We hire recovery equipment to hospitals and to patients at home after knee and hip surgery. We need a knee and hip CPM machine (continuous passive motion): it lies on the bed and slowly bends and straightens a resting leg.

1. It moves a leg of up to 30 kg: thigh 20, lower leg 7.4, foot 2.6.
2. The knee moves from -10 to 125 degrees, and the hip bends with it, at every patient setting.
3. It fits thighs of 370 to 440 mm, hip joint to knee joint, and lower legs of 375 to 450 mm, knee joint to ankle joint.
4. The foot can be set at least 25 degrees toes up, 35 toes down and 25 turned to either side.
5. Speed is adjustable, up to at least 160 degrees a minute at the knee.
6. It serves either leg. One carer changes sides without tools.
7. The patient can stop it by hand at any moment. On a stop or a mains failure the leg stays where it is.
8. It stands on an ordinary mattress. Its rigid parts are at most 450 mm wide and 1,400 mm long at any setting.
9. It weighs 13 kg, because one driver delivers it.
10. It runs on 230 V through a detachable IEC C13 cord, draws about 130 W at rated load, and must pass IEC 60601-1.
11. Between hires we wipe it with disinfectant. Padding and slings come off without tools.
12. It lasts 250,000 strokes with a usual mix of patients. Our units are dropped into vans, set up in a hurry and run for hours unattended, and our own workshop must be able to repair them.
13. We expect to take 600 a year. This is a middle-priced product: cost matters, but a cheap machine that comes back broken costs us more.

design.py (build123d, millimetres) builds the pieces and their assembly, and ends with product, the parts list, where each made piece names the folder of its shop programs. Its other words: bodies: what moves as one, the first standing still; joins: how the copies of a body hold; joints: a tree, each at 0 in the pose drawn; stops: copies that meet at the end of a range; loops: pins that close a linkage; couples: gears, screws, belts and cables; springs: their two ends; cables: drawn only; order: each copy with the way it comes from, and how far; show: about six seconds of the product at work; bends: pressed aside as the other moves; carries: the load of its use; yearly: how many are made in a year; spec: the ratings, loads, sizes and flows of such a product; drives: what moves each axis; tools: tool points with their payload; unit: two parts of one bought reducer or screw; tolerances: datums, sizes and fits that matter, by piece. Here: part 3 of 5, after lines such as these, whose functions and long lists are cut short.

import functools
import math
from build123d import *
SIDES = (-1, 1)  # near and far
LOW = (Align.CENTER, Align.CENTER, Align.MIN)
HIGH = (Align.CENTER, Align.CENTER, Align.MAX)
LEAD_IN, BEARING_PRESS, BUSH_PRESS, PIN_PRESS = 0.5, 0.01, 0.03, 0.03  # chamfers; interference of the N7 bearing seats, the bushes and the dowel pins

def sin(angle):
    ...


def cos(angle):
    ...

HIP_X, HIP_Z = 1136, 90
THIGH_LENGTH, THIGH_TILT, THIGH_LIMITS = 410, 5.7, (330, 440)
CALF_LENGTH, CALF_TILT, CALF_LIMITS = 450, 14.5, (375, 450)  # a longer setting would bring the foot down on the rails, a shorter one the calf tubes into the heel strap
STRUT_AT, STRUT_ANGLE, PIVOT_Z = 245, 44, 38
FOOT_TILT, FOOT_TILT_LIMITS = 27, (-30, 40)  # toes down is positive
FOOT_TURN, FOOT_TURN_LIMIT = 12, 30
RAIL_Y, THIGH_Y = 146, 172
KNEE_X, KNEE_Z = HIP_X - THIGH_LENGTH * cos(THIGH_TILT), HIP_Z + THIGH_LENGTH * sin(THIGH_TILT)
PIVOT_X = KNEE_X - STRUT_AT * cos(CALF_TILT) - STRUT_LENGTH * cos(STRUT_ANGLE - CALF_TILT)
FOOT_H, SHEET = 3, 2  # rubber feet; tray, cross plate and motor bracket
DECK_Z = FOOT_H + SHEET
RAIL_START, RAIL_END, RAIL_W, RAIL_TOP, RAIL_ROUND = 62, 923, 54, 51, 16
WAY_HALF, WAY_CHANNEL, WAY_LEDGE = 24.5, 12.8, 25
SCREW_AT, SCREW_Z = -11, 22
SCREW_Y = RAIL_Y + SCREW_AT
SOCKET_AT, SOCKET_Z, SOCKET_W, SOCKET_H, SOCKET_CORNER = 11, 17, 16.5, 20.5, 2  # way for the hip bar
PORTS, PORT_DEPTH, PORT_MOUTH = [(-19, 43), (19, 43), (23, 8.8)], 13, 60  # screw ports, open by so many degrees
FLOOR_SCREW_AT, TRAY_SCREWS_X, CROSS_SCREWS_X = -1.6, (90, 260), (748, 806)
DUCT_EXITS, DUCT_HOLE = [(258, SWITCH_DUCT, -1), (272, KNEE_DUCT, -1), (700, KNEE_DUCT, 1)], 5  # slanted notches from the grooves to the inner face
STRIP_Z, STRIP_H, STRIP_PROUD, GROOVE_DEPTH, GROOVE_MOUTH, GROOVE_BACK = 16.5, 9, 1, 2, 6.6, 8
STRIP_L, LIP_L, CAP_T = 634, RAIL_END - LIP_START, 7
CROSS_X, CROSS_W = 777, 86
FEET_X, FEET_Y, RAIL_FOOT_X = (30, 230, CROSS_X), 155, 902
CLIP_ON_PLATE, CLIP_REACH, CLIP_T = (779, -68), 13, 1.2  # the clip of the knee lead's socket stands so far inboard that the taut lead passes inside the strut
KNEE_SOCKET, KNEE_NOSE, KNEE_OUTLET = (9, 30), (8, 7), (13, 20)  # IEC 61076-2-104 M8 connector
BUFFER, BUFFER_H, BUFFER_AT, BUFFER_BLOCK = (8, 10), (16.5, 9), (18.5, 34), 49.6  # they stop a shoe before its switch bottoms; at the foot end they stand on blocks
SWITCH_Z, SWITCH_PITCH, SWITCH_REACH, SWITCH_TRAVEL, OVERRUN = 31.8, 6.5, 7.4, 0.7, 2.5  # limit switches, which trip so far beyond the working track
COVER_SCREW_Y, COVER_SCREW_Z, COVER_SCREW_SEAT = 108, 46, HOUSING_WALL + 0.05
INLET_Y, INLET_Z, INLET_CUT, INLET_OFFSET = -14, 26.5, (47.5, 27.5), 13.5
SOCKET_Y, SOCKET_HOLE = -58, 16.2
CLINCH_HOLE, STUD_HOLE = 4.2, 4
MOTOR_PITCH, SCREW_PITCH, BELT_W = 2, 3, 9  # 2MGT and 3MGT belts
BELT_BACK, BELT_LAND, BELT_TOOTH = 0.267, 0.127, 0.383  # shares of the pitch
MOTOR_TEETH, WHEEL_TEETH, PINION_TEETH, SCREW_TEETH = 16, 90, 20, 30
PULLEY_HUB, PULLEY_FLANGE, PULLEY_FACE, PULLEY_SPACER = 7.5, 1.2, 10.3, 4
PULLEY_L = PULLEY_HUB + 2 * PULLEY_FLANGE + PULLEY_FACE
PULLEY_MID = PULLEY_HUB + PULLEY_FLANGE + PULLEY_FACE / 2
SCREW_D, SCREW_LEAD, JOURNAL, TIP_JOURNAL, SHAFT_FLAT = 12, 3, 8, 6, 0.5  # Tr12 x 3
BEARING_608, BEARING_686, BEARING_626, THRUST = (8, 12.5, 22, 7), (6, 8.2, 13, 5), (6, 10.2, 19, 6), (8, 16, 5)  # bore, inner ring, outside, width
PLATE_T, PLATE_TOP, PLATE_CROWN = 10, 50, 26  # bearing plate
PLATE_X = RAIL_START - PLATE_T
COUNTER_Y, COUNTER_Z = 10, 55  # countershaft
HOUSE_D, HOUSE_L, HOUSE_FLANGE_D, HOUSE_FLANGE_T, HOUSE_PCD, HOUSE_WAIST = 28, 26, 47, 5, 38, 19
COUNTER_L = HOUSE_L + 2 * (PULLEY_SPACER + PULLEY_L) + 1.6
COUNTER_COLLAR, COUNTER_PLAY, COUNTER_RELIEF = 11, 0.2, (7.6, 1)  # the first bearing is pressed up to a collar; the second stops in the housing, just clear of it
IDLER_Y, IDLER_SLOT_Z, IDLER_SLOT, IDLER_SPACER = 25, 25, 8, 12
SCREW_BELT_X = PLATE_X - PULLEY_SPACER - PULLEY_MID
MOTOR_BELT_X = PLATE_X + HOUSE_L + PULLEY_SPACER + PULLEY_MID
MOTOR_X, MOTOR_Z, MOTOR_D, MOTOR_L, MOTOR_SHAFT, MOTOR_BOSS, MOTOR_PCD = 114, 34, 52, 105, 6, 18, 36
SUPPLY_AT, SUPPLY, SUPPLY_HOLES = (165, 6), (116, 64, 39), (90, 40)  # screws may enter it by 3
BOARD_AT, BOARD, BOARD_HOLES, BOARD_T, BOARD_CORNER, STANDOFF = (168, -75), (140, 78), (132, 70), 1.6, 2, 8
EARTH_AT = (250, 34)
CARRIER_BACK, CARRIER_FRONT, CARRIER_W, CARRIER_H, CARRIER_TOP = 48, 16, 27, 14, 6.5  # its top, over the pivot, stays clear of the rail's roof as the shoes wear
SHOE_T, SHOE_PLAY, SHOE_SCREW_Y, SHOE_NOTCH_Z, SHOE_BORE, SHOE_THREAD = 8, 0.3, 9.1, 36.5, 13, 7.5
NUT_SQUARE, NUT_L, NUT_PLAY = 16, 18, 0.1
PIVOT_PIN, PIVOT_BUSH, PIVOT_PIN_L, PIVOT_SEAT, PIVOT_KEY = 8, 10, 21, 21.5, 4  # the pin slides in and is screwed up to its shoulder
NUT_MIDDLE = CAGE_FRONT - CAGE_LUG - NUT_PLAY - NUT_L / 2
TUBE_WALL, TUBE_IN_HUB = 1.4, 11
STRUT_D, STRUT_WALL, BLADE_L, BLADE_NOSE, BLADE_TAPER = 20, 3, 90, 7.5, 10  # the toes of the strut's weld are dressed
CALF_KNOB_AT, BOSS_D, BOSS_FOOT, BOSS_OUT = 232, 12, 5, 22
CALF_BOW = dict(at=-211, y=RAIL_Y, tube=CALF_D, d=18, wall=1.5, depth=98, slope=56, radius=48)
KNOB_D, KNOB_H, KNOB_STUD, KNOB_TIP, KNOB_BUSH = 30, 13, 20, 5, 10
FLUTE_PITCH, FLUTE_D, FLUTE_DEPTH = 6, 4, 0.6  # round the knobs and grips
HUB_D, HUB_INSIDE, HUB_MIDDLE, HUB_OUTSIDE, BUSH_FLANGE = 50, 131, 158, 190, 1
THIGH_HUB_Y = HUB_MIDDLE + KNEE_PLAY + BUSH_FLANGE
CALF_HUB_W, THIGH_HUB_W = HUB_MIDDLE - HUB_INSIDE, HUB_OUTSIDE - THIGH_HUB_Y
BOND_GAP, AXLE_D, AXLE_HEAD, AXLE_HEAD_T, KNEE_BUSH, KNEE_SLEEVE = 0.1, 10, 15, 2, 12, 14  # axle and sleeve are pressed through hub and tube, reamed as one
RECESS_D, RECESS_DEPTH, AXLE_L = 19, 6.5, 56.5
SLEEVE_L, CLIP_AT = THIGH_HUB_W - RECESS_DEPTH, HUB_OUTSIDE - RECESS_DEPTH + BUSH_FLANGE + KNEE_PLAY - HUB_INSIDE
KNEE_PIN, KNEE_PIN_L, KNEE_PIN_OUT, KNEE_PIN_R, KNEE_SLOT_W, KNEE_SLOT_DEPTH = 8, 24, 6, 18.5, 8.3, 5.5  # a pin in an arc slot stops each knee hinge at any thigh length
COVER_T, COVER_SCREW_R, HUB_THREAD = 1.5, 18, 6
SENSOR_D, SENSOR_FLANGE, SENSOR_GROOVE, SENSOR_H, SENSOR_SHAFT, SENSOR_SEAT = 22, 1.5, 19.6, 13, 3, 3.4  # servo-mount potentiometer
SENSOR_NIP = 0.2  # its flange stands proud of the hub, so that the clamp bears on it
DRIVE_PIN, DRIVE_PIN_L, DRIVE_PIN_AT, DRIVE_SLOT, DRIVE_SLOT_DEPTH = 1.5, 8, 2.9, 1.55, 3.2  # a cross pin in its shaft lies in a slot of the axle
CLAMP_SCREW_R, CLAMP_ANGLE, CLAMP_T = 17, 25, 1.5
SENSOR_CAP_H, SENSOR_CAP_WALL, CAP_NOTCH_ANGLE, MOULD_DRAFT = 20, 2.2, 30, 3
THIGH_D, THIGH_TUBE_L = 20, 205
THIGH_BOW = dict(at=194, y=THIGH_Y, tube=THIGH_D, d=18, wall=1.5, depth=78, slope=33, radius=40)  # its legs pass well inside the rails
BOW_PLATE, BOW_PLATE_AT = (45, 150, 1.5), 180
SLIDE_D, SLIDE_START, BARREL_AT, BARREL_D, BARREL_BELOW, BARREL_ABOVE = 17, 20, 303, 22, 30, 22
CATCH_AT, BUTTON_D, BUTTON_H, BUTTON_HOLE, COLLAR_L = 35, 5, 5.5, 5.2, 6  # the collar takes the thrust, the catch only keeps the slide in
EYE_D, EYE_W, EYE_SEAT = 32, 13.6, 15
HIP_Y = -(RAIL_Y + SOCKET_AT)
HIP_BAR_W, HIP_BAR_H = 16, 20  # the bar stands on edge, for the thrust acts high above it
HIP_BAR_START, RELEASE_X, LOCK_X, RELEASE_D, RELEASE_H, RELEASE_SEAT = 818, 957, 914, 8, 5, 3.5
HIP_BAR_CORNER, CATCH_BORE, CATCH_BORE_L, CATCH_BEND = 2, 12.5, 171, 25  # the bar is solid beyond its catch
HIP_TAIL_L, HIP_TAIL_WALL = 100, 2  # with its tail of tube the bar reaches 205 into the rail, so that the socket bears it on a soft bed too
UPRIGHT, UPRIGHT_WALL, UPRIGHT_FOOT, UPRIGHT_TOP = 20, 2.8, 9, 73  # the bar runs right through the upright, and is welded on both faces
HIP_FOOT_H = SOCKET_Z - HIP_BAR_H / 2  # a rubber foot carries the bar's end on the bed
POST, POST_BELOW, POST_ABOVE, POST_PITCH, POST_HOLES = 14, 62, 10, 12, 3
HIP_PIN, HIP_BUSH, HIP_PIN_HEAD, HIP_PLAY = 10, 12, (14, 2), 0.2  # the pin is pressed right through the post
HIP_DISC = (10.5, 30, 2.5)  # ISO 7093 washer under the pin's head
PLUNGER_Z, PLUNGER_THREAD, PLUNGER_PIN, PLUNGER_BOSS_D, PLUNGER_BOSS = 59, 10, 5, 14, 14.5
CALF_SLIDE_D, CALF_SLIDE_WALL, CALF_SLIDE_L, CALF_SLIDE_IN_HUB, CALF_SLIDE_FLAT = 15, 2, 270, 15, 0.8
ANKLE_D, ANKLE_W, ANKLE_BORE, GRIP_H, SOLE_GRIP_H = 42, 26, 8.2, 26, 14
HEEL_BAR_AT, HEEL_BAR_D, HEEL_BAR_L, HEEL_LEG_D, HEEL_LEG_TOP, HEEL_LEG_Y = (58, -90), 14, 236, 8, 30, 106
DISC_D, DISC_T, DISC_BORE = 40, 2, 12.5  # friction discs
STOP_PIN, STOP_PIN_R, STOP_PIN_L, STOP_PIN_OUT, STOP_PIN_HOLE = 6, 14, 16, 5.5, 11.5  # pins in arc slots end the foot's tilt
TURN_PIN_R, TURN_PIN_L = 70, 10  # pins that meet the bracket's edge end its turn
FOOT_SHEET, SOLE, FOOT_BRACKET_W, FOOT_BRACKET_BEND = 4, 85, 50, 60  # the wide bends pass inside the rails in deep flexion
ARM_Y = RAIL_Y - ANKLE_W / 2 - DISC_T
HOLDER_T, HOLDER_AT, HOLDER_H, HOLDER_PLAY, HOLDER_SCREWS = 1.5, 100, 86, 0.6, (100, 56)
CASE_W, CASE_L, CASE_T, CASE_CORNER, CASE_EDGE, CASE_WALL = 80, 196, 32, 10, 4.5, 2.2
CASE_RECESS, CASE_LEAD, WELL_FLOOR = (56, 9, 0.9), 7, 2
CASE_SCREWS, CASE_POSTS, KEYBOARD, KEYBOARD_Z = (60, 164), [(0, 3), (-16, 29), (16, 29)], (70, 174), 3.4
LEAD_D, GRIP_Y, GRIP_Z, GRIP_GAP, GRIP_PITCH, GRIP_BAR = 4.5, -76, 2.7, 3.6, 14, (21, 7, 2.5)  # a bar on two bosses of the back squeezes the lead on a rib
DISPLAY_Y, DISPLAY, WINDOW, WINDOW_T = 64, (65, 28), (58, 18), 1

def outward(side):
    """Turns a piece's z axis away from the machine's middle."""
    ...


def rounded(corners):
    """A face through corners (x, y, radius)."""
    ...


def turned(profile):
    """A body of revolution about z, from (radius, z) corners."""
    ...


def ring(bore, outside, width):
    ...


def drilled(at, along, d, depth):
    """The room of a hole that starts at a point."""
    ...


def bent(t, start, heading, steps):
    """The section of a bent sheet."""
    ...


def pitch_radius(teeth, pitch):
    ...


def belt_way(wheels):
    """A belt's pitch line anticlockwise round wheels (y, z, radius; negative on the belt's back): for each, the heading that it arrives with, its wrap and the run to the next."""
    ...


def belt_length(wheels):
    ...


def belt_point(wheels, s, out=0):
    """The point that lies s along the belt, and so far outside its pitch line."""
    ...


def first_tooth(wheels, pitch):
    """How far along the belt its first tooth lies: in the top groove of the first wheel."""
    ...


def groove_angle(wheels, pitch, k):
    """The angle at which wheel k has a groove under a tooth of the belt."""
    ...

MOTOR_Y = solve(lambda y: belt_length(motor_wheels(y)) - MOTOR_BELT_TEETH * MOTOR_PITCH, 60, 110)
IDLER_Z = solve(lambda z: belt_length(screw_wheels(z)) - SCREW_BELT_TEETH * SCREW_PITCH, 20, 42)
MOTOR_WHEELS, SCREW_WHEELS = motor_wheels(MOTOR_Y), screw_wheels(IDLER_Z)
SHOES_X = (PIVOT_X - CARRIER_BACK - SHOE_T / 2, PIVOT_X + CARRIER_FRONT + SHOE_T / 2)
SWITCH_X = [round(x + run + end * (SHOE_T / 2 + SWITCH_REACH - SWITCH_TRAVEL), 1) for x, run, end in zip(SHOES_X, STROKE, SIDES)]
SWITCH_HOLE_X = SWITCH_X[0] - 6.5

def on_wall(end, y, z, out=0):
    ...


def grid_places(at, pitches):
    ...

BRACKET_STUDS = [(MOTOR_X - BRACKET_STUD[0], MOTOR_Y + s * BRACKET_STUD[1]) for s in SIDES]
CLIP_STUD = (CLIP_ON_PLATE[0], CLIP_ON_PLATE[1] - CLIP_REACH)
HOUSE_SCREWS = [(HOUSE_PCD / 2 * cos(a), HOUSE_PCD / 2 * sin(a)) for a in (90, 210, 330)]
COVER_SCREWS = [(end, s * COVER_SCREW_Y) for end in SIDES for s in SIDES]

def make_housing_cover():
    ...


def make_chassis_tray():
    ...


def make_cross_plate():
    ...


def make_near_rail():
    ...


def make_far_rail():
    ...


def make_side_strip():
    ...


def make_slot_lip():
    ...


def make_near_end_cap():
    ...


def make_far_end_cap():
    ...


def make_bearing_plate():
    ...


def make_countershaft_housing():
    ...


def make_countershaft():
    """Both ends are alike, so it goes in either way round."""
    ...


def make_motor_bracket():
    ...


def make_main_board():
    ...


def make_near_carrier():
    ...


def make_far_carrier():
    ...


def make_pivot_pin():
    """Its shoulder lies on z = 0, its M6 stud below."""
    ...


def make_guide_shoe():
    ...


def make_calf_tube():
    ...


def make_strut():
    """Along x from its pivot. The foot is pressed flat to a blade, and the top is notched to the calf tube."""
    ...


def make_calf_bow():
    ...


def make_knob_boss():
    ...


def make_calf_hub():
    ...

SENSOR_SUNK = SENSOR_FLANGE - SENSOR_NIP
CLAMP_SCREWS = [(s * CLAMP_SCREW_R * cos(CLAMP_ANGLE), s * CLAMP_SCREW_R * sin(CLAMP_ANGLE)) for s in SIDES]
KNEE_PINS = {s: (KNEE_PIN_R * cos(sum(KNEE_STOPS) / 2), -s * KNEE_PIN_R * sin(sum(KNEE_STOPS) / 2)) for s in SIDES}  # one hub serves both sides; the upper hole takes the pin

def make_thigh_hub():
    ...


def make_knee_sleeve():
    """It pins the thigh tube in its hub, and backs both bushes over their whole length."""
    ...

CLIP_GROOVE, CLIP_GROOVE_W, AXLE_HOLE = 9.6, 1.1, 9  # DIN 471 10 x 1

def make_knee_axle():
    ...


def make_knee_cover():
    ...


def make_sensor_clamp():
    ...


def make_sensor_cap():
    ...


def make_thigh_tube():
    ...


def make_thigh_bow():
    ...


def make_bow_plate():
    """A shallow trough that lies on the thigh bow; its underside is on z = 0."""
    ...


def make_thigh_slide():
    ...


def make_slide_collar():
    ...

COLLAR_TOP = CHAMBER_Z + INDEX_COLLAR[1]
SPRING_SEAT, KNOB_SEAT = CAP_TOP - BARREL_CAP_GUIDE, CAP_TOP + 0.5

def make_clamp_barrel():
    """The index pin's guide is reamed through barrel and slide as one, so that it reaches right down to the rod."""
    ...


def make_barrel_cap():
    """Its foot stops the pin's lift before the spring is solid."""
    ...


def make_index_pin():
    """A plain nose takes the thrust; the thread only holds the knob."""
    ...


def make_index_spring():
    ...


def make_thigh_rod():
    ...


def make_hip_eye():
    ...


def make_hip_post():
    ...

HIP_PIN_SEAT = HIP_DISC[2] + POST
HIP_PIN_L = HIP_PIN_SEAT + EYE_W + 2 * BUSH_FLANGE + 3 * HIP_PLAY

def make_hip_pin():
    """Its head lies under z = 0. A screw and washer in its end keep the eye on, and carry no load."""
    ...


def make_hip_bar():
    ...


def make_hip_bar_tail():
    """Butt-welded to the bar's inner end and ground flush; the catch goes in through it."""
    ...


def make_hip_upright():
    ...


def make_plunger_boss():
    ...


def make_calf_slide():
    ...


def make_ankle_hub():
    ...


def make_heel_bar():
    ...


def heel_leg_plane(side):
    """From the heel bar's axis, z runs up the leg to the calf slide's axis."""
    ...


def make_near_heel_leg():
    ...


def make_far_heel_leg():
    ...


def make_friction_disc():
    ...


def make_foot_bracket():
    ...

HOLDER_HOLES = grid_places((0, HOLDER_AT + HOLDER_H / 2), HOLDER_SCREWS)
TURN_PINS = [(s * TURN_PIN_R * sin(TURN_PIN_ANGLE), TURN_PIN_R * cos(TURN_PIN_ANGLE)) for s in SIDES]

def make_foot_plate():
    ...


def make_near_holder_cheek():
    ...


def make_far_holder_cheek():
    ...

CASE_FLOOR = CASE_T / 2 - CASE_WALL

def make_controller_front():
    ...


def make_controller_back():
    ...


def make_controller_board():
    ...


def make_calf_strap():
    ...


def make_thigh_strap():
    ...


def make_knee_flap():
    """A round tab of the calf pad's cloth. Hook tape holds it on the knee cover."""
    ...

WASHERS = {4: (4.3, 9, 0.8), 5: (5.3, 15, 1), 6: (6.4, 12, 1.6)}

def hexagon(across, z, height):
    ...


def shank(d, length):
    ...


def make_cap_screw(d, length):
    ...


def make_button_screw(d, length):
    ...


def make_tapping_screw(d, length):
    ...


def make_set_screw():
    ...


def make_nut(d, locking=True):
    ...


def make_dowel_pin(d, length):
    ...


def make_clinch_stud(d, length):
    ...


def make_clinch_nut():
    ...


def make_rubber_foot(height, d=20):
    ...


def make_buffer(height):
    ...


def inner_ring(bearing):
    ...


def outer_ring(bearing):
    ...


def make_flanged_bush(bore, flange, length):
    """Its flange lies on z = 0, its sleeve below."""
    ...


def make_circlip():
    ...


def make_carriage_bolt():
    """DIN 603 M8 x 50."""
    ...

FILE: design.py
def flutes(d, start, end):
    """The rooms of the finger flutes round a knob."""
    with BuildPart() as rooms:
        with BuildSketch(Plane.XY.offset(start)):
            with PolarLocations((d + FLUTE_D) / 2 - FLUTE_DEPTH, round(math.pi * d / FLUTE_PITCH / 2) * 2):
                Circle(FLUTE_D / 2)
        extrude(amount=end - start)
    return rooms.part


def fluted_knob(middle):
    """middle is its profile from the axis out to its seat on z = 0."""
    with BuildPart() as knob:
        add(turned([*middle, (7, 0), (9, 2), (KNOB_D / 2, 2), (KNOB_D / 2, KNOB_H), (0, KNOB_H)]))
        fillet(knob.edges().filter_by(GeomType.CIRCLE).group_by(SortBy.RADIUS)[-1], 2.5)
        add(flutes(KNOB_D, 0, KNOB_H), mode=Mode.SUBTRACT)
    return knob.part


def make_clamp_knob():
    return fluted_knob([(0, -KNOB_STUD), (KNOB_TIP / 2, -KNOB_STUD), (3, LEAD_IN - KNOB_STUD), (3, 0)])


def make_thigh_knob():
    return fluted_knob([(0, KNOB_BUSH), (3, KNOB_BUSH), (3, 0)])


def make_grip(height, thread_depth):
    with BuildPart() as grip:
        Cylinder(ANKLE_D / 2, height, align=LOW)
        fillet(grip.edges().sort_by(Axis.Z)[-1], 4)
        chamfer(grip.edges().sort_by(Axis.Z)[0], 1)
        add(flutes(ANKLE_D, 0, height), mode=Mode.SUBTRACT)
        Cylinder(4, thread_depth, align=LOW, mode=Mode.SUBTRACT)
    return grip.part


def make_tube_plug(d, head):
    bore = d / 2 - TUBE_WALL
    ribs = [corner for z in (-8, -5.5, -3) for corner in ((bore - 0.5, z), (bore + 0.2, z + 1), (bore - 0.5, z + 1))]
    return turned([(0, -9), (bore - 0.5, -9), *ribs, (bore - 0.5, 0), (d / 2, 0), (d / 2, head / 2), (d / 2 - head / 2, head), (0, head)])


def make_cable_bush():
    """Its flange lies on z = 0, its sleeve below."""
    return turned([(1.75, -2.5), (DUCT_HOLE / 2 + 0.1, -2.5), (DUCT_HOLE / 2 + 0.1, 0), (3, 0), (3, 1), (1.75, 1)])


def make_cable_clip():
    """The socket lies along y."""
    r, kink, end = (KNEE_SOCKET[0] + CLIP_T) / 2, 1 + CLIP_T / 2, CLIP_REACH + 5
    turn = 360 - math.degrees(math.acos((r - kink - CLIP_T - 0.2) / (r + kink)))
    with BuildPart() as clip:
        with BuildSketch(Plane.XZ):
            add(bent(CLIP_T, (end, CLIP_T / 2), 180, [end, (-turn, KNEE_SOCKET[0] / 2), (turn - 180, 1), end + (r + kink) * sin(turn)]))
        extrude(amount=5, both=True)
        with Locations((CLIP_REACH, 0)):
            Cylinder(2.2, 10, mode=Mode.SUBTRACT)
    return clip.part


def make_cord_clamp():
    with BuildPart() as clamp:
        with BuildSketch():
            SlotOverall(*GRIP_BAR[:2])
            with GridLocations(GRIP_PITCH, 0, 2, 1):
                Circle(1.6, mode=Mode.SUBTRACT)
        extrude(amount=GRIP_BAR[2])
    return clamp.part


def make_cable_tie():
    with BuildPart() as tie:
        add(ring(3.2, 5.2, 2.5))
        with Locations((3.6, 0, 1.25)):
            Box(3.6, 5, 4.7)
    return tie.part


def snap_catch(inside, bend, sides, buttons):
    """A spring hairpin in a tube along x, with buttons on one leg or both."""
    button = turned([(0, 0), (BUTTON_D / 2, 0), (BUTTON_D / 2, BUTTON_H - LEAD_IN), (BUTTON_D / 2 - LEAD_IN, BUTTON_H), (0, BUTTON_H)])
    with BuildPart() as catch:
        with BuildSketch():
            add(bent(0.5, (-4, 0.25 - inside), 0, [bend + 4, (180, inside - 0.5), bend + 4]))
        extrude(amount=2.5, both=True)
        add([Plane((x, s * (inside - 0.5), 0), z_dir=(0, s, 0)) * button for s in sides for x in buttons])
    return catch.part


HIP_CATCH_INSIDE = math.sqrt((CATCH_BORE / 2) ** 2 - 2.5**2)


def make_hip_catch():
    return snap_catch(HIP_CATCH_INSIDE, RELEASE_X - LOCK_X + CATCH_BEND, SIDES, (0, RELEASE_X - LOCK_X))


def make_release_cap():
    with BuildPart() as cap:
        Cylinder(RELEASE_D / 2, RELEASE_H, align=LOW)
        fillet(cap.edges().sort_by(Axis.Z)[-1], 1.5)
        Cylinder(BUTTON_D / 2 - 0.025, RELEASE_SEAT, align=LOW, mode=Mode.SUBTRACT)
    return cap.part


def make_thigh_catch():
    return snap_catch(math.sqrt((SLIDE_D / 2 - TUBE_WALL) ** 2 - 2.5**2), 28, [-1], [0])


PLUNGER_L, PLUNGER_HEX, PLUNGER_TRAVEL = 17, 6, 5


def make_plunger_body():
    """Its hexagon seats on z = 0."""
    with BuildPart() as body:
        Cylinder(PLUNGER_THREAD / 2, PLUNGER_L, align=HIGH)
        add(hexagon(13, 0, PLUNGER_HEX))
        Hole(PLUNGER_PIN / 2 + 0.03)
    return body.part


def make_plunger_pin():
    neck = PLUNGER_HEX
    with BuildPart() as pin:
        add(turned([*shank(PLUNGER_PIN, PLUNGER_L + PLUNGER_TRAVEL), (PLUNGER_PIN / 2, neck), (6.5, neck), (6.5, neck + 8), (10.5, neck + 11), (10.5, neck + 20), (0, neck + 20)]))
        fillet(pin.edges().sort_by(Axis.Z)[-1], 3)
    return pin.part


# Bought units

SCREW_START = 16
SCREW_SHOULDER, SCREW_FLAT = RAIL_START + THRUST[2] - SCREW_START, PLATE_X - PULLEY_SPACER - PULLEY_HUB / 2 - SCREW_START


def make_lead_screw():
    end = RAIL_END - SCREW_START
    tip = end + BEARING_686[3] - 0.8
    with BuildPart() as screw:
        add(turned([(0, 0), (JOURNAL / 2 - 0.8, 0), (JOURNAL / 2, 0.8), (JOURNAL / 2, SCREW_SHOULDER), (SCREW_D / 2, SCREW_SHOULDER), (SCREW_D / 2, end - 3), (TIP_JOURNAL / 2 + 1, end - 1),
                    (TIP_JOURNAL / 2, end - 1), (TIP_JOURNAL / 2, tip - LEAD_IN), (TIP_JOURNAL / 2 - LEAD_IN, tip), (0, tip)]))
        with Locations((JOURNAL / 2, 0, SCREW_FLAT)):
            Box(2 * SHAFT_FLAT, JOURNAL, 6, mode=Mode.SUBTRACT)
    return screw.part


def make_lead_nut():
    with BuildPart() as nut:
        with BuildSketch():
            RectangleRounded(NUT_SQUARE, NUT_SQUARE, 1)
            Circle(SCREW_D / 2 + 0.05, mode=Mode.SUBTRACT)
        extrude(amount=NUT_L / 2, both=True)
    return nut.part


def make_pulley(teeth, pitch, bore):
    r, hub = pitch_radius(teeth, pitch) - BELT_LAND * pitch, bore + 2
    flange, face = r + 0.7 * pitch, PULLEY_HUB + PULLEY_FLANGE
    with BuildPart() as pulley:
        add(turned([(bore / 2, 0), (hub, 0), (hub, PULLEY_HUB), (flange, PULLEY_HUB), (flange, face), (r, face), (r, face + PULLEY_FACE), (flange, face + PULLEY_FACE), (flange, PULLEY_L), (bore / 2, PULLEY_L)]))
        with BuildSketch(Plane.XY.offset(face)):
            with PolarLocations(r + 0.073 * pitch, teeth):
                SlotCenterToCenter(pitch / 3, 2 * pitch / 3)
        extrude(amount=PULLEY_FACE, mode=Mode.SUBTRACT)
        add(drilled((0, 0, PULLEY_HUB / 2), (1, 0, 0), 4, hub), mode=Mode.SUBTRACT)
    return pulley.part


def make_belt(wheels, pitch):
    point = lambda s, out: Vector(*belt_point(wheels, s, out * pitch))
    teeth = [first_tooth(wheels, pitch) + k * pitch for k in range(round(belt_length(wheels) / pitch))]
    land, half, inside, back, s = 0.007 - BELT_LAND, 0.267 * pitch, [], [], 0
    for tooth in teeth:
        inside += [Edge.make_three_point_arc(point(tooth - half, land), point(tooth, land - BELT_TOOTH), point(tooth + half, land)),
                   Edge.make_line(point(tooth + half, land), point(tooth + pitch - half, land))]
    for (_, _, r), (_, wrap, run) in zip(wheels, belt_way(wheels)):
        back += [Edge.make_three_point_arc(*[point(s + k * wrap * r, BELT_BACK) for k in (0, 0.5, 1)]), Edge.make_line(point(s + wrap * r, BELT_BACK), point(s + wrap * r + run, BELT_BACK))]
        s += wrap * r + run
    with BuildPart() as belt:
        with BuildSketch(Plane.YZ):
            add(Face(Wire(back), [Wire(inside)]))
        extrude(amount=BELT_W / 2, both=True)
    return belt.part


MOTOR_SCREWS = [(MOTOR_PCD / 2 * cos(a), MOTOR_PCD / 2 * sin(a)) for a in range(45, 360, 90)]
MOTOR_SENSOR, MOTOR_SHAFT_L = (32, 16), 25


def make_motor():
    """Its face lies on z = 0, the pulse sensor at the back."""
    r, back = MOTOR_D / 2, -MOTOR_L - MOTOR_SENSOR[1]
    with BuildPart() as motor:
        add(turned([(0, back), (MOTOR_SENSOR[0] / 2, back), (MOTOR_SENSOR[0] / 2, -MOTOR_L), (r - 2, -MOTOR_L), (r, 2 - MOTOR_L), (r, -1), (r - 1, 0), (MOTOR_BOSS / 2, 0),
                    (MOTOR_BOSS / 2, SHEET), (MOTOR_SHAFT / 2 + 0.02, SHEET), (MOTOR_SHAFT / 2 + 0.02, -30), (0, -30)]))
        with Locations(*MOTOR_SCREWS):
            Cylinder(2, 8, align=HIGH, mode=Mode.SUBTRACT)
    return motor.part


def make_motor_shaft():
    with BuildPart() as shaft:
        add(turned([(0, -30), (MOTOR_SHAFT / 2, -30), (MOTOR_SHAFT / 2, MOTOR_SHAFT_L - 0.3), (MOTOR_SHAFT / 2 - 0.3, MOTOR_SHAFT_L), (0, MOTOR_SHAFT_L)]))
        with Locations((MOTOR_SHAFT / 2, 0, 4.5)):
            Box(2 * SHAFT_FLAT, MOTOR_SHAFT, MOTOR_SHAFT_L, align=LOW, mode=Mode.SUBTRACT)
    return shaft.part


TERMINAL_PITCH, TERMINAL_Z = 9.5, 14


def make_power_supply():
    """Its terminals L, N, earth, minus and plus face the hip."""
    with BuildPart() as supply:
        Box(*SUPPLY, align=LOW)
        with Locations((SUPPLY[0] / 2, 0, TERMINAL_Z)):
            Box(26, SUPPLY[1] - 3, SUPPLY[2], align=LOW, mode=Mode.SUBTRACT)
        with Locations((SUPPLY[0] / 2 - 6.5, 0, TERMINAL_Z)), GridLocations(0, TERMINAL_PITCH, 1, 6):
            Box(12, 1.2, 5, align=LOW)
        with Locations((-6, 0, SUPPLY[2])), GridLocations(8, 28, 9, 2):
            Box(3, 22, 2, mode=Mode.SUBTRACT)
        with GridLocations(*SUPPLY_HOLES, 2, 2):
            Cylinder(1.5, 4, align=LOW, mode=Mode.SUBTRACT)
    return supply.part


INLET_FLANGE, INLET_DEPTH, INLET_TAB, PLUG_NOSE, PLUG_L = (51.5, 31, 3), 24, 8, 16, 54


def plug_nose():
    return rounded([(8, -12, 1), (8, 12, 1), (-3.5, 12, 0), (-8, 7.5, 0), (-8, -7.5, 0), (-3.5, -12, 0)])


def make_mains_inlet():
    """Socket, fuse drawer and rocker in a row; it snaps into the panel at z = 0."""
    w, h = INLET_CUT[0] - 0.3, INLET_CUT[1] - 0.3
    with BuildPart() as inlet:
        with BuildSketch():
            RectangleRounded(*INLET_FLANGE[:2], 2)
        extrude(amount=INLET_FLANGE[2])
        Box(w, h, INLET_DEPTH, align=HIGH)
        with BuildSketch(Plane.XZ):
            for s in SIDES:
                add(rounded([(s * w / 2, -SHEET, 0), (s * (w / 2 + 0.7), -SHEET, 0), (s * w / 2, -SHEET - 6, 0)]))
        extrude(amount=4, both=True)
        with BuildSketch(Plane.XY.offset(INLET_FLANGE[2])):
            with Locations((-INLET_OFFSET, 0)):
                add(plug_nose())
        extrude(amount=-PLUG_NOSE, mode=Mode.SUBTRACT)
        with Locations((1.5, 0, INLET_FLANGE[2])):
            Box(9, 24, 1.6)
        with Locations(Location((15.5, 0, INLET_FLANGE[2]), (12, 0, 0))):
            Box(11, 19, 5)
        with Locations((-INLET_OFFSET, 0, -INLET_DEPTH), (10, 0, -INLET_DEPTH), (18, 0, -INLET_DEPTH)):
            Box(0.8, 4.8, INLET_TAB, align=HIGH)
    return inlet.part


def make_cord_connector():
    """IEC 60320 C13."""
    with BuildPart() as plug:
        with BuildSketch():
            add(plug_nose())
            offset(amount=0.02, kind=Kind.INTERSECTION)
        extrude(amount=-PLUG_NOSE)
        for z, size in ((0, (20, 28, 4)), (20, (19, 26, 5)), (34, (13, 14, 6))):
            with BuildSketch(Plane.XY.offset(z)):
                RectangleRounded(*size)
        loft(ruled=True)
        with Locations((0, 0, 34)):
            Cone(5.5, 4.2, PLUG_L - 34, align=LOW)
    return plug.part


def make_wall_plug():
    """CEE 7/7. The cord leaves at z = 0."""
    with BuildPart() as plug:
        add(turned([(0, 0), (4.2, 0), (5.5, 18), (12, 26), (18.4, 42), (18.4, 60), (0, 60)]))
        with Locations((-9.5, 0, 60), (9.5, 0, 60)):
            Cylinder(2.4, 19, align=LOW)
    return plug.part


SOCKET_L, SOCKET_NOSE, LEAD_PLUG_L = 12, 11.5, 46


def make_lead_socket():
    """GX16, five pins; its flange lies against the panel's back, at z = 0."""
    return turned([(0, -SOCKET_L), (4, -SOCKET_L), (4, -7.5), (8, -7.5), (8, -2.5), (9.5, -2.5), (9.5, 0), (8, 0), (8, SOCKET_NOSE), (6.6, SOCKET_NOSE), (6.6, 1), (0, 1)])


def make_socket_nut():
    with BuildPart() as nut:
        add(hexagon(18, 0, 2))
        Hole(8)
    return nut.part


def make_lead_plug():
    return turned([(0, 1), (6.45, 1), (6.45, SOCKET_NOSE), (8, SOCKET_NOSE), (8, 4.5), (9.5, 4.5), (9.5, 15), (8.5, 15), (8.5, 29), (7, 32), (7, 40), (3.5, 40), (3, LEAD_PLUG_L), (0, LEAD_PLUG_L)])


def make_knee_socket():
    """Its threaded nose stands on z = 0, its body lies below."""
    (d, length), (nose, nose_l) = KNEE_SOCKET, KNEE_NOSE
    return turned([(0, -length), (2.5, -length), (d / 2, 7 - length), (d / 2, 0), (nose / 2, 0), (nose / 2, nose_l), (0, nose_l)])


def make_knee_plug():
    """Angled; the lead leaves along +x."""
    with BuildPart() as plug:
        add(turned([(0, KNEE_NOSE[1]), (KNEE_NOSE[0] / 2, KNEE_NOSE[1]), (KNEE_NOSE[0] / 2, 1), (4.8, 1), (4.8, 8), (4.5, 8), (4.5, KNEE_OUTLET[0] + 4.5), (0, KNEE_OUTLET[0] + 4.5)]))
        with Locations(Location((0, 0, KNEE_OUTLET[0]), (0, 90, 0))):
            Cone(4, 2.5, KNEE_OUTLET[1], align=LOW)
    return plug.part


def make_earth_terminal():
    with BuildPart() as terminal:
        add(ring(4.3, 8, 0.8))
        with Locations((3, 0, 0)):
            Box(6, 3.4, 0.8, align=(Align.MIN, Align.CENTER, Align.MIN))
        add(drilled((7, 0, 2.2), (1, 0, 0), 4.4, 10))
    return terminal.part


LIMIT_SWITCH = (6.5, 12.8, 5.8)


def make_limit_switch():
    """It lies on z = 0, its holes on the y axis, its button toward +x."""
    with BuildPart() as switch:
        with Locations((-1.5, 0, 0)):
            Box(*LIMIT_SWITCH, align=(Align.MIN, Align.CENTER, Align.MIN))
        with Locations((0, 1.9, LIMIT_SWITCH[2] / 2)):
            Box(SWITCH_REACH, 1.2, 2.9, align=(Align.MIN, Align.CENTER, Align.CENTER))
        with Locations((-1.5, 0, LIMIT_SWITCH[2] / 2)), GridLocations(0, 5.08, 1, 3):
            Box(3, 0.4, 0.9, align=(Align.MAX, Align.CENTER, Align.CENTER))
        with GridLocations(0, SWITCH_PITCH, 1, 2):
            Hole(0.85)
    return switch.part

def make_knee_sensor():
    """Its servo flange lies on z = 0."""
    r, groove = SENSOR_D / 2, SENSOR_FLANGE + CLAMP_T + 0.1
    with BuildPart() as sensor:
        add(turned([(SENSOR_SHAFT / 2 + 0.02, 0), (r, 0), (r, SENSOR_FLANGE), (SENSOR_GROOVE / 2, SENSOR_FLANGE), (SENSOR_GROOVE / 2, groove), (r, groove), (r, SENSOR_H), (0, SENSOR_H), (0, 8), (SENSOR_SHAFT / 2 + 0.02, 8)]))
        with Locations((0, 0, SENSOR_H - 4)), PolarLocations(r, 3, CAP_NOTCH_ANGLE - 105, 60):
            Box(6, 1.2, 1.2)
    return sensor.part


def make_sensor_shaft():
    with BuildPart() as shaft:
        add(turned([*shank(SENSOR_SHAFT, AXLE_HOLE - 0.5), (SENSOR_SHAFT / 2, 8), (0, 8)]))
        add(drilled((-SENSOR_SHAFT, 0, -DRIVE_PIN_AT), (1, 0, 0), DRIVE_PIN, 2 * SENSOR_SHAFT), mode=Mode.SUBTRACT)
    return shaft.part


DISPLAY_H = CASE_FLOOR - KEYBOARD_Z - BOARD_T - 0.3


def make_display():
    with BuildPart() as display:
        Box(*DISPLAY, DISPLAY_H, align=LOW)
    return display.part


RELIEF_L = 18


def make_strain_relief():
    """It sits in the controller's end wall; z = 0 is the wall's inside."""
    r, wall = CASE_LEAD / 2, CASE_WALL - CASE_RECESS[2]
    return turned([(LEAD_D / 2, -2.3), (r + 1.5, -2.3), (r + 1.5, -0.3), (r, -0.3), (r, wall), (r + 1.5, wall), (3.2, RELIEF_L), (LEAD_D / 2, RELIEF_L)])


# Where things stand

def along_x(x, y, z, way=1, angle=90):
    """A place whose z axis runs along the rails; its x axis points at angle from y toward z."""
    return Plane((x, y, z), x_dir=(0, cos(angle), sin(angle)), z_dir=(way, 0, 0)).location


def upmost(angle, teeth):
    """Of a pulley's grooves, the one that is nearest the top."""
    return angle + round((90 - angle) * teeth / 360) * 360 / teeth


def beside(frame, side, y, x=0):
    """A place on one side of a frame, its z axis outward."""
    return frame * Pos(x, side * y, 0) * outward(side)


def spot(place, x=0, y=0, z=0):
    return [round(c, 2) for c in (place * Pos(x, y, z)).position]


def way(place, x=0, y=0, z=0):
    return [round(c, 5) for c in (place * Pos(x, y, z)).position - place.position]


UNDER, FACING = Rot(180, 0, 0), {s: Rot(0, 0, 90 - 90 * s) for s in SIDES}
SCREW_TURN = {s: upmost(groove_angle(SCREW_WHEELS, SCREW_PITCH, k), SCREW_TEETH) for s, k in zip(SIDES, (1, 2))}
SCREW_PULLEYS = [along_x(PLATE_X - PULLEY_SPACER, s * SCREW_Y, SCREW_Z, -1, SCREW_TURN[s]) for s in SIDES]
PINION = along_x(PLATE_X - PULLEY_SPACER, COUNTER_Y, COUNTER_Z, -1)
WHEEL = along_x(PLATE_X + HOUSE_L + PULLEY_SPACER, COUNTER_Y, COUNTER_Z)
MOTOR = along_x(MOTOR_X, MOTOR_Y, MOTOR_Z, -1)
ROTOR = along_x(MOTOR_X, MOTOR_Y, MOTOR_Z, -1, upmost(groove_angle(MOTOR_WHEELS, MOTOR_PITCH, 1), MOTOR_TEETH))
MOTOR_PULLEY = ROTOR * Pos(0, 0, MOTOR_X - MOTOR_BELT_X - PULLEY_MID)
HOUSE = along_x(PLATE_X, COUNTER_Y, COUNTER_Z, 1, 0)
BEARINGS = [*[along_x(PLATE_X, s * SCREW_Y, SCREW_Z) for s in SIDES], HOUSE, HOUSE * Pos(0, 0, HOUSE_L - BEARING_608[3])]
TIP_BEARINGS = [along_x(RAIL_END, s * SCREW_Y, SCREW_Z) for s in SIDES]
IDLER = along_x(PLATE_X - IDLER_SPACER - 2 * BEARING_626[3], IDLER_Y, IDLER_Z)
SWITCHES = [Plane((x, -RAIL_Y + WAY_HALF, SWITCH_Z), x_dir=(-end, 0, 0), z_dir=(0, -1, 0)).location for x, end in zip(SWITCH_X, SIDES)]
INLET, LEAD_SOCKET = on_wall(1, INLET_Y, INLET_Z), on_wall(1, SOCKET_Y, INLET_Z, -SHEET)
CORD_CONNECTOR = INLET * Pos(-INLET_OFFSET, 0, INLET_FLANGE[2])
WALL_PLUG = Plane((880, -470, 18.4), z_dir=(0.8, -0.6, 0)).location
EARTH_LUGS = [Location((*EARTH_AT, DECK_Z + z), (0, 0, angle)) for z, angle in ((0, -55), (0.8, -110))]
CLAMPED_ON_STUDS = [*[(*at, DECK_Z + SHEET) for at in BRACKET_STUDS], (*EARTH_AT, DECK_Z + 1.6), (*CLIP_STUD, DECK_Z + 2 * CLIP_T + 0.2)]
MAIN_BOARD = Pos(*BOARD_AT, FOOT_H + STANDOFF)
KNEE_CONNECTOR = along_x(CLIP_ON_PLATE[0] + 12, CLIP_ON_PLATE[1], DECK_Z + CLIP_T + KNEE_SOCKET[0] / 2)

CALF = Location((KNEE_X, 0, KNEE_Z), (0, CALF_TILT, 0))
THIGH = Location((KNEE_X, 0, KNEE_Z), (0, THIGH_TILT, 0))
THIGH_FACE = {s: beside(THIGH, s, HUB_OUTSIDE) for s in SIDES}
KNEE_COVERS = [*[beside(CALF, s, HUB_INSIDE) * UNDER for s in SIDES], THIGH_FACE[1]]
CAP_NOTCH = THIGH_FACE[-1] * Rot(0, 0, CAP_NOTCH_ANGLE)
SENSOR_DRIVE = beside(CALF, -1, HUB_OUTSIDE - SENSOR_SUNK)
THIGH_SIDE = THIGH * Pos(0, -THIGH_Y, 0)
HIP = THIGH_SIDE * Pos(THIGH_LENGTH, 0, 0)
HIP_AXLE = beside(Pos(HIP_X, HIP_Y, HIP_Z), -1, POST / 2 - HIP_PIN_SEAT)
BARREL = THIGH_SIDE * Pos(BARREL_AT, 0, 0)
PLUNGER = along_x(HIP_X + UPRIGHT / 2 + PLUNGER_BOSS, HIP_Y, PLUNGER_Z)
ANKLE = CALF * Pos(-CALF_LENGTH, 0, 0)
ANKLE_HUBS = [beside(ANKLE, s, RAIL_Y - ANKLE_W / 2) for s in SIDES]
FOOT = ANKLE * Rot(0, -FOOT_TILT, 0)
FOOT_PLATE = FOOT * Rot(FOOT_TURN, 0, 0)
SOLE_BACK = FOOT_PLATE * Plane((-SOLE - FOOT_SHEET, 0, 0), x_dir=(0, 0, -1), z_dir=(-1, 0, 0)).location
HOLDER = FOOT_PLATE * Plane((-SOLE - FOOT_SHEET, 0, HOLDER_AT), x_dir=(0, -1, 0), z_dir=(-1, 0, 0)).location
CONTROLLER = HOLDER * Pos(HOLDER_PLAY, CASE_L / 2, CASE_T / 2 + HOLDER_PLAY)
RELIEF = CONTROLLER * Pos(0, CASE_WALL - CASE_L / 2, 0) * Rot(90, 0, 0)

if __name__ == "__main__":
    side_strip, slot_lip, guide_shoe = make_side_strip(), make_slot_lip(), make_guide_shoe()
    calf_tube, strut, knob_boss, calf_hub, thigh_hub = make_calf_tube(), make_strut(), make_knob_boss(), make_calf_hub(), make_thigh_hub()
    knee_axle, knee_cover, thigh_tube, calf_slide, ankle_hub = make_knee_axle(), make_knee_cover(), make_thigh_tube(), make_calf_slide(), make_ankle_hub()
    friction_disc, calf_strap, thigh_strap = make_friction_disc(), make_calf_strap(), make_thigh_strap()
    pivot_pin, knee_sleeve, release_cap, knee_flap = make_pivot_pin(), make_knee_sleeve(), make_release_cap(), make_knee_flap()
    m3x5, m3x6, m3x8, m4x8, m4x14, m4x16 = make_button_screw(3, 5), make_button_screw(3, 6), make_button_screw(3, 8), make_button_screw(4, 8), make_button_screw(4, 14), make_button_screw(4, 16)
    assembly = Compound(children=[
        Location() * make_housing_cover(),  # Housing cover-1
        Location() * make_chassis_tray(),  # Chassis tray-1
        Pos(CROSS_X, 0, FOOT_H) * make_cross_plate(),  # Cross plate-1
        Pos(RAIL_START, -RAIL_Y, 0) * make_near_rail(),  # Near rail-1
        Pos(RAIL_START, RAIL_Y, 0) * make_far_rail(),  # Far rail-1
        *[Pos(RAIL_END - STRIP_L / 2, s * RAIL_Y + k * RAIL_W / 2, STRIP_Z) * FACING[k] * side_strip for s in SIDES for k in SIDES],  # Side strip
        *[Pos(RAIL_END - LIP_L / 2, s * RAIL_Y, RAIL_TOP) * FACING[k] * slot_lip for s in SIDES for k in SIDES],  # Slot lip
        Pos(RAIL_END, -RAIL_Y, 0) * make_near_end_cap(),  # Near end cap-1
        Pos(RAIL_END, RAIL_Y, 0) * make_far_end_cap(),  # Far end cap-1
        *[along_x(RAIL_END + CAP_T, s * (RAIL_Y + y), z) * m4x16 for s in SIDES for y, z in PORTS],  # End cap screw
        Pos(PLATE_X, 0, 0) * make_bearing_plate(),  # Bearing plate-1
        *[along_x(PLATE_X, s * (RAIL_Y + y), z, -1) * make_cap_screw(4, 20) for s in SIDES for y, z in PORTS],  # Plate screw
        *[Pos(x, s * (RAIL_Y + FLOOR_SCREW_AT), FOOT_H) * UNDER * m4x8 for x in TRAY_SCREWS_X + CROSS_SCREWS_X for s in SIDES],  # Floor screw
        *[Pos(x, s * FEET_Y, FOOT_H) * make_rubber_foot(FOOT_H) for x in FEET_X for s in SIDES],  # Rubber foot
        *[Pos(RAIL_FOOT_X, s * (RAIL_Y + 7), DECK_Z) * make_rubber_foot(DECK_Z) for s in SIDES],  # Rail foot
        Pos(SWITCH_HOLE_X, RAIL_W / 2 - RAIL_Y, SWITCH_Z) * outward(1) * make_cable_bush(),  # Cable bush-1
        *[on_wall(end, y, COVER_SCREW_Z, -SHEET) * UNDER * make_clinch_nut() for end, y in COVER_SCREWS],  # Clinch nut
        *[on_wall(end, y, COVER_SCREW_Z, COVER_SCREW_SEAT) * m3x8 for end, y in COVER_SCREWS],  # Cover screw
        *[along_x(RAIL_START, s * (RAIL_Y + BUFFER_AT[0]), BUFFER_AT[1]) * make_buffer(BUFFER_BLOCK) for s in SIDES],  # Buffer block
        *[along_x(RAIL_START + BUFFER_BLOCK, s * (RAIL_Y + BUFFER_AT[0]), BUFFER_AT[1]) * make_buffer(BUFFER_H[0]) for s in SIDES],  # Long buffer
        *[along_x(RAIL_END, s * (RAIL_Y + BUFFER_AT[0]), BUFFER_AT[1], -1) * make_buffer(BUFFER_H[1]) for s in SIDES],  # Short buffer
        *[place * make_limit_switch() for place in SWITCHES],  # Limit switch
        *[place * Pos(0, k * SWITCH_PITCH / 2, WAY_HALF - RAIL_W / 2) * UNDER * make_tapping_screw(2.2, 8) for place in SWITCHES for k in SIDES],  # Switch screw

        *[along_x(SCREW_START, s * SCREW_Y, SCREW_Z, 1, SCREW_TURN[s]) * make_lead_screw() for s in SIDES],  # Lead screw
        *[along_x(PIVOT_X + NUT_MIDDLE, s * SCREW_Y, SCREW_Z) * make_lead_nut() for s in SIDES],  # Lead nut
        *[place * outer_ring(BEARING_608) for place in BEARINGS],  # Bearing outer ring
        *[place * inner_ring(BEARING_608) for place in BEARINGS],  # Bearing inner ring
        *[place * outer_ring(BEARING_686) for place in TIP_BEARINGS],  # Tip bearing outer ring
        *[place * inner_ring(BEARING_686) for place in TIP_BEARINGS],  # Tip bearing inner ring
        *[along_x(RAIL_START, s * SCREW_Y, SCREW_Z) * ring(THRUST[0] + 0.2, THRUST[1], THRUST[2] / 2) for s in SIDES],  # Thrust bearing seat
        *[along_x(RAIL_START + THRUST[2] / 2, s * SCREW_Y, SCREW_Z) * ring(THRUST[0], THRUST[1] - 0.2, THRUST[2] / 2) for s in SIDES],  # Thrust bearing runner
        *[place * UNDER * ring(JOURNAL + 0.2, 12, PULLEY_SPACER) for place in (*SCREW_PULLEYS, PINION, WHEEL)],  # Pulley spacer
        *[place * make_pulley(SCREW_TEETH, SCREW_PITCH, JOURNAL) for place in SCREW_PULLEYS],  # Screw pulley
        *[place * Pos(0, 0, PULLEY_L) * make_nut(8) for place in SCREW_PULLEYS],  # Screw lock nut
        HOUSE * make_countershaft_housing(),  # Countershaft housing-1
        *[HOUSE * Pos(x, y, PLATE_T + HOUSE_FLANGE_T) * make_cap_screw(4, 12) for x, y in HOUSE_SCREWS],  # Housing screw
        along_x(PLATE_X + (HOUSE_L - COUNTER_L + COUNTER_PLAY) / 2, COUNTER_Y, COUNTER_Z) * make_countershaft(),  # Countershaft-1
        PINION * make_pulley(PINION_TEETH, SCREW_PITCH, JOURNAL),  # Pinion pulley-1
        WHEEL * make_pulley(WHEEL_TEETH, MOTOR_PITCH, JOURNAL),  # Wheel pulley-1
        MOTOR_PULLEY * make_pulley(MOTOR_TEETH, MOTOR_PITCH, MOTOR_SHAFT),  # Motor pulley-1
        *[place * Pos(d / 2 - SHAFT_FLAT + 5, 0, PULLEY_HUB / 2) * Rot(0, 90, 0) * make_set_screw() for place, d in zip((*SCREW_PULLEYS, PINION, WHEEL, MOTOR_PULLEY), [JOURNAL] * 4 + [MOTOR_SHAFT])],  # Set screw
        Pos(SCREW_BELT_X, 0, 0) * make_belt(SCREW_WHEELS, SCREW_PITCH),  # Screw belt-1
        Pos(MOTOR_BELT_X, 0, 0) * make_belt(MOTOR_WHEELS, MOTOR_PITCH),  # Motor belt-1
        *[IDLER * Pos(0, 0, z) * outer_ring(BEARING_626) for z in (0, BEARING_626[3])],  # Idler outer ring
        *[IDLER * Pos(0, 0, z) * inner_ring(BEARING_626) for z in (0, BEARING_626[3])],  # Idler inner ring
        IDLER * Pos(0, 0, 2 * BEARING_626[3]) * ring(6.2, 10, IDLER_SPACER),  # Idler spacer-1
        IDLER * UNDER * make_cap_screw(6, 45),  # Idler bolt-1
        along_x(RAIL_START, IDLER_Y, IDLER_Z) * ring(*WASHERS[6]),  # Idler washer-1
        along_x(RAIL_START + WASHERS[6][2], IDLER_Y, IDLER_Z) * make_nut(6),  # Idler nut-1
        Pos(MOTOR_X, MOTOR_Y, DECK_Z) * make_motor_bracket(),  # Motor bracket-1
        MOTOR * make_motor(),  # Motor-1
        ROTOR * make_motor_shaft(),  # Motor shaft-1
        *[MOTOR * Pos(x, y, SHEET) * m4x8 for x, y in MOTOR_SCREWS],  # Motor screw
        Pos(MOTOR_X + MOTOR_L - 15, MOTOR_Y, DECK_Z) * UNDER * make_rubber_foot(FOOT_H),  # Motor rest-1
        *[Pos(x, y, FOOT_H) * make_clinch_stud(4, 12) for x, y, _ in CLAMPED_ON_STUDS],  # Clinch stud
        *[Pos(at) * ring(*WASHERS[4]) for at in CLAMPED_ON_STUDS],  # Stud washer
        *[Pos(x, y, z + WASHERS[4][2]) * make_nut(4) for x, y, z in CLAMPED_ON_STUDS],  # Stud nut

        *[place * make_earth_terminal() for place in EARTH_LUGS],  # Earth terminal
        Location((*CLIP_ON_PLATE, DECK_Z), (0, 0, -90)) * make_cable_clip(),  # Cable clip-1
        KNEE_CONNECTOR * make_knee_socket(),  # Knee socket-1
        KNEE_CONNECTOR * make_knee_plug(),  # Knee plug-1
        Pos(*SUPPLY_AT, DECK_Z) * make_power_supply(),  # Power supply-1
        *[Pos(x, y, FOOT_H) * UNDER * m3x5 for x, y in grid_places(SUPPLY_AT, SUPPLY_HOLES)],  # Supply screw
        *[Pos(x, y, FOOT_H) * ring(3, CLINCH_HOLE, STANDOFF) for x, y in grid_places(BOARD_AT, BOARD_HOLES)],  # Standoff
        MAIN_BOARD * make_main_board(),  # Main board-1
        *[MAIN_BOARD * Pos(x, y, BOARD_T) * m3x6 for x, y in grid_places((0, 0), BOARD_HOLES)],  # Board screw
        INLET * make_mains_inlet(),  # Mains inlet-1
        CORD_CONNECTOR * make_cord_connector(),  # Cord connector-1
        WALL_PLUG * make_wall_plug(),  # Wall plug-1
        LEAD_SOCKET * make_lead_socket(),  # Lead socket-1
        LEAD_SOCKET * Pos(0, 0, SHEET) * make_socket_nut(),  # Socket nut-1
        LEAD_SOCKET * make_lead_plug(),  # Lead plug-1

        Pos(PIVOT_X, -RAIL_Y, PIVOT_Z) * make_near_carrier(),  # Near carrier-1
        Pos(PIVOT_X, RAIL_Y, PIVOT_Z) * make_far_carrier(),  # Far carrier-1
        *[Pos(x, s * RAIL_Y, 0) * FACING[s] * Plane.YZ.location * guide_shoe for s in SIDES for x in SHOES_X],  # Guide shoe
        *[along_x(x + k * SHOE_T / 2, s * RAIL_Y + j * SHOE_SCREW_Y, PIVOT_Z, k) * m4x14 for s in SIDES for x, k in zip(SHOES_X, SIDES) for j in SIDES],  # Shoe screw
        *[beside(Pos(PIVOT_X, 0, PIVOT_Z), s, RAIL_Y + CARRIER_W / 2 - PIVOT_SEAT) * pivot_pin for s in SIDES],  # Pivot pin

        *[Location((PIVOT_X, s * RAIL_Y, PIVOT_Z), (90, 0, STRUT_ANGLE - CALF_TILT)) * strut for s in SIDES],  # Strut
        *[beside(Pos(PIVOT_X, 0, PIVOT_Z), s, RAIL_Y - STRUT_WALL) * UNDER * make_flanged_bush(PIVOT_PIN, 15, 7.5) for s in SIDES],  # Strut bush
        *[beside(CALF, s, RAIL_Y) * calf_tube for s in SIDES],  # Calf tube
        CALF * Pos(CALF_BOW["at"], 0, 0) * make_calf_bow(),  # Calf bow-1
        *[beside(CALF, s, RAIL_Y, -CALF_KNOB_AT) * knob_boss for s in SIDES],  # Knob boss
        *[beside(CALF, s, RAIL_Y + CALF_SLIDE_D / 2 - CALF_SLIDE_FLAT + KNOB_STUD, -CALF_KNOB_AT) * make_clamp_knob() for s in SIDES],  # Clamp knob
        *[beside(CALF, s, HUB_INSIDE) * calf_hub for s in SIDES],  # Calf hub
        *[beside(CALF, s, HUB_INSIDE) * knee_axle for s in SIDES],  # Knee axle
        *[beside(CALF, s, HUB_INSIDE + CLIP_AT) * make_circlip() for s in SIDES],  # Circlip
        *[place * knee_cover for place in KNEE_COVERS],  # Knee cover
        *[place * Pos(0, k * COVER_SCREW_R, COVER_T) * m3x6 for place in KNEE_COVERS for k in SIDES],  # Knee cover screw

        *[beside(THIGH, s, THIGH_HUB_Y) * thigh_hub for s in SIDES],  # Thigh hub
        *[beside(THIGH, s, THIGH_HUB_Y) * knee_sleeve for s in SIDES],  # Knee sleeve
        *[THIGH_FACE[s] * place * make_flanged_bush(AXLE_D, 18, 9) for s in SIDES for place in (Pos(0, 0, -THIGH_HUB_W) * UNDER, Pos(0, 0, -RECESS_DEPTH))],  # Knee bush
        *[beside(THIGH, s, THIGH_HUB_Y - KNEE_PIN_OUT) * Pos(KNEE_PINS[s]) * make_dowel_pin(KNEE_PIN, KNEE_PIN_L) for s in SIDES],  # Knee stop pin
        THIGH_FACE[-1] * Pos(0, 0, -SENSOR_SUNK) * make_knee_sensor(),  # Knee sensor-1
        SENSOR_DRIVE * make_sensor_shaft(),  # Sensor shaft-1
        SENSOR_DRIVE * along_x(-DRIVE_PIN_L / 2, 0, -DRIVE_PIN_AT) * make_dowel_pin(DRIVE_PIN, DRIVE_PIN_L),  # Drive pin-1
        THIGH_FACE[-1] * Location((0, 0, SENSOR_NIP), (0, 0, CLAMP_ANGLE)) * make_sensor_clamp(),  # Sensor clamp-1
        *[THIGH_FACE[-1] * Pos(x, y, SENSOR_NIP + CLAMP_T) * m3x6 for x, y in CLAMP_SCREWS],  # Sensor screw
        CAP_NOTCH * Location((0, -18, 2.7), (90, 0, 0)) * make_cable_tie(),  # Cable tie-1
        THIGH_FACE[-1] * make_sensor_cap(),  # Sensor cap-1

        *[THIGH_FACE[-1] * Pos(0, k * COVER_SCREW_R, SENSOR_CAP_H) * make_button_screw(3, 25) for k in SIDES],  # Sensor cap screw
        *[THIGH * Pos(0, s * THIGH_Y, 0) * thigh_tube for s in SIDES],  # Thigh tube
        THIGH * Pos(THIGH_BOW["at"], 0, 0) * make_thigh_bow(),  # Thigh bow-1
        THIGH * Pos(BOW_PLATE_AT, 0, THIGH_BOW["d"] / 2 - THIGH_BOW["depth"]) * make_bow_plate(),  # Bow plate-1
        THIGH_SIDE * make_thigh_slide(),  # Thigh slide-1
        THIGH_SIDE * Location((CATCH_AT, 0, 0), (90, 0, 0)) * make_thigh_catch(),  # Thigh catch-1
        THIGH_SIDE * Pos(THIGH_TUBE_L, 0, 0) * make_slide_collar(),  # Slide collar-1
        BARREL * make_clamp_barrel(),  # Clamp barrel-1
        BARREL * make_index_pin(),  # Index pin-1
        BARREL * Pos(0, 0, COLLAR_TOP) * make_index_spring(),  # Index spring-1
        BARREL * make_barrel_cap(),  # Barrel cap-1
        BARREL * Pos(0, 0, KNOB_SEAT) * make_thigh_knob(),  # Thigh knob-1
        HIP * Location((-EYE_SEAT, 0, 0), (0, -90, 0)) * make_thigh_rod(),  # Thigh rod-1
        beside(HIP, 1, -EYE_W / 2) * make_hip_eye(),  # Hip eye-1
        *[beside(HIP, s, EYE_W / 2) * make_flanged_bush(HIP_PIN, 18, 7) for s in SIDES],  # Hip bush
        HIP_AXLE * make_hip_pin(),  # Hip pin-1
        HIP_AXLE * ring(*HIP_DISC),  # Hip disc-1
        HIP_AXLE * Pos(0, 0, HIP_PIN_L) * ring(*WASHERS[5]),  # Hip washer-1
        HIP_AXLE * Pos(0, 0, HIP_PIN_L + WASHERS[5][2]) * make_button_screw(5, 10),  # Hip screw-1
        Pos(HIP_X, HIP_Y, HIP_Z) * make_hip_post(),  # Hip post-1
        Pos(HIP_BAR_START, HIP_Y, SOCKET_Z) * make_hip_bar(),  # Hip bar-1
        Pos(HIP_BAR_START - HIP_TAIL_L, HIP_Y, SOCKET_Z) * make_hip_bar_tail(),  # Hip bar tail-1
        Pos(LOCK_X, HIP_Y, SOCKET_Z) * make_hip_catch(),  # Hip catch-1
        *[beside(Pos(RELEASE_X, HIP_Y, SOCKET_Z), s, HIP_CATCH_INSIDE - 0.5 + BUTTON_H - RELEASE_SEAT) * release_cap for s in SIDES],  # Release cap
        Pos(HIP_X, HIP_Y, UPRIGHT_FOOT) * make_hip_upright(),  # Hip upright-1
        Pos(HIP_X, HIP_Y, HIP_FOOT_H) * make_rubber_foot(HIP_FOOT_H, HIP_BAR_W),  # Hip foot-1
        PLUNGER * Pos(0, 0, -PLUNGER_BOSS) * make_plunger_boss(),  # Plunger boss-1
        PLUNGER * make_plunger_body(),  # Plunger body-1
        PLUNGER * make_plunger_pin(),  # Plunger pin-1

        *[beside(ANKLE, s, RAIL_Y) * calf_slide for s in SIDES],  # Calf slide
        *[place * ankle_hub for place in ANKLE_HUBS],  # Ankle hub
        ANKLE * Location((HEEL_BAR_AT[0], 0, HEEL_BAR_AT[1]), (0, 0, 90)) * make_heel_bar(),  # Heel bar-1
        *[beside(ANKLE * Pos(HEEL_BAR_AT[0], 0, HEEL_BAR_AT[1]), s, HEEL_BAR_L / 2) * make_tube_plug(HEEL_BAR_D, 3.5) for s in SIDES],  # Heel bar plug
        ANKLE * heel_leg_plane(-1).location * make_near_heel_leg(),  # Near heel leg-1
        ANKLE * heel_leg_plane(1).location * make_far_heel_leg(),  # Far heel leg-1
        *[place * friction_disc for place in (*[hub * Pos(0, 0, -DISC_T) for hub in ANKLE_HUBS], SOLE_BACK)],  # Friction disc
        *[hub * Pos(0, STOP_PIN_R, -STOP_PIN_OUT) * make_dowel_pin(STOP_PIN, STOP_PIN_L) for hub in ANKLE_HUBS],  # Stop pin
        FOOT * make_foot_bracket(),  # Foot bracket-1
        *[beside(FOOT, s, ARM_Y - FOOT_SHEET) * UNDER * make_carriage_bolt() for s in SIDES],  # Ankle bolt
        *[beside(FOOT, s, RAIL_Y + ANKLE_W / 2) * make_grip(GRIP_H, GRIP_H - 4) for s in SIDES],  # Clamp grip
        SOLE_BACK * Pos(0, 0, DISC_T + FOOT_SHEET) * make_grip(SOLE_GRIP_H, SOLE_GRIP_H),  # Sole grip-1
        FOOT_PLATE * make_foot_plate(),  # Foot plate-1
        SOLE_BACK * Pos(0, 0, -FOOT_SHEET) * make_clinch_stud(8, 20),  # Sole stud-1
        *[FOOT_PLATE * along_x(-SOLE, y, z, -1) * make_dowel_pin(STOP_PIN, TURN_PIN_L) for y, z in TURN_PINS],  # Turn pin
        HOLDER * make_near_holder_cheek(),  # Near holder cheek-1
        HOLDER * make_far_holder_cheek(),  # Far holder cheek-1
        *[HOLDER * Pos(y, z - HOLDER_AT, HOLDER_T) * m3x5 for y, z in HOLDER_HOLES],  # Holder screw

        CONTROLLER * make_controller_front(),  # Controller front-1
        CONTROLLER * Rot(0, 180, 0) * make_controller_back(),  # Controller back-1
        CONTROLLER * Pos(0, 0, KEYBOARD_Z) * make_controller_board(),  # Controller board-1
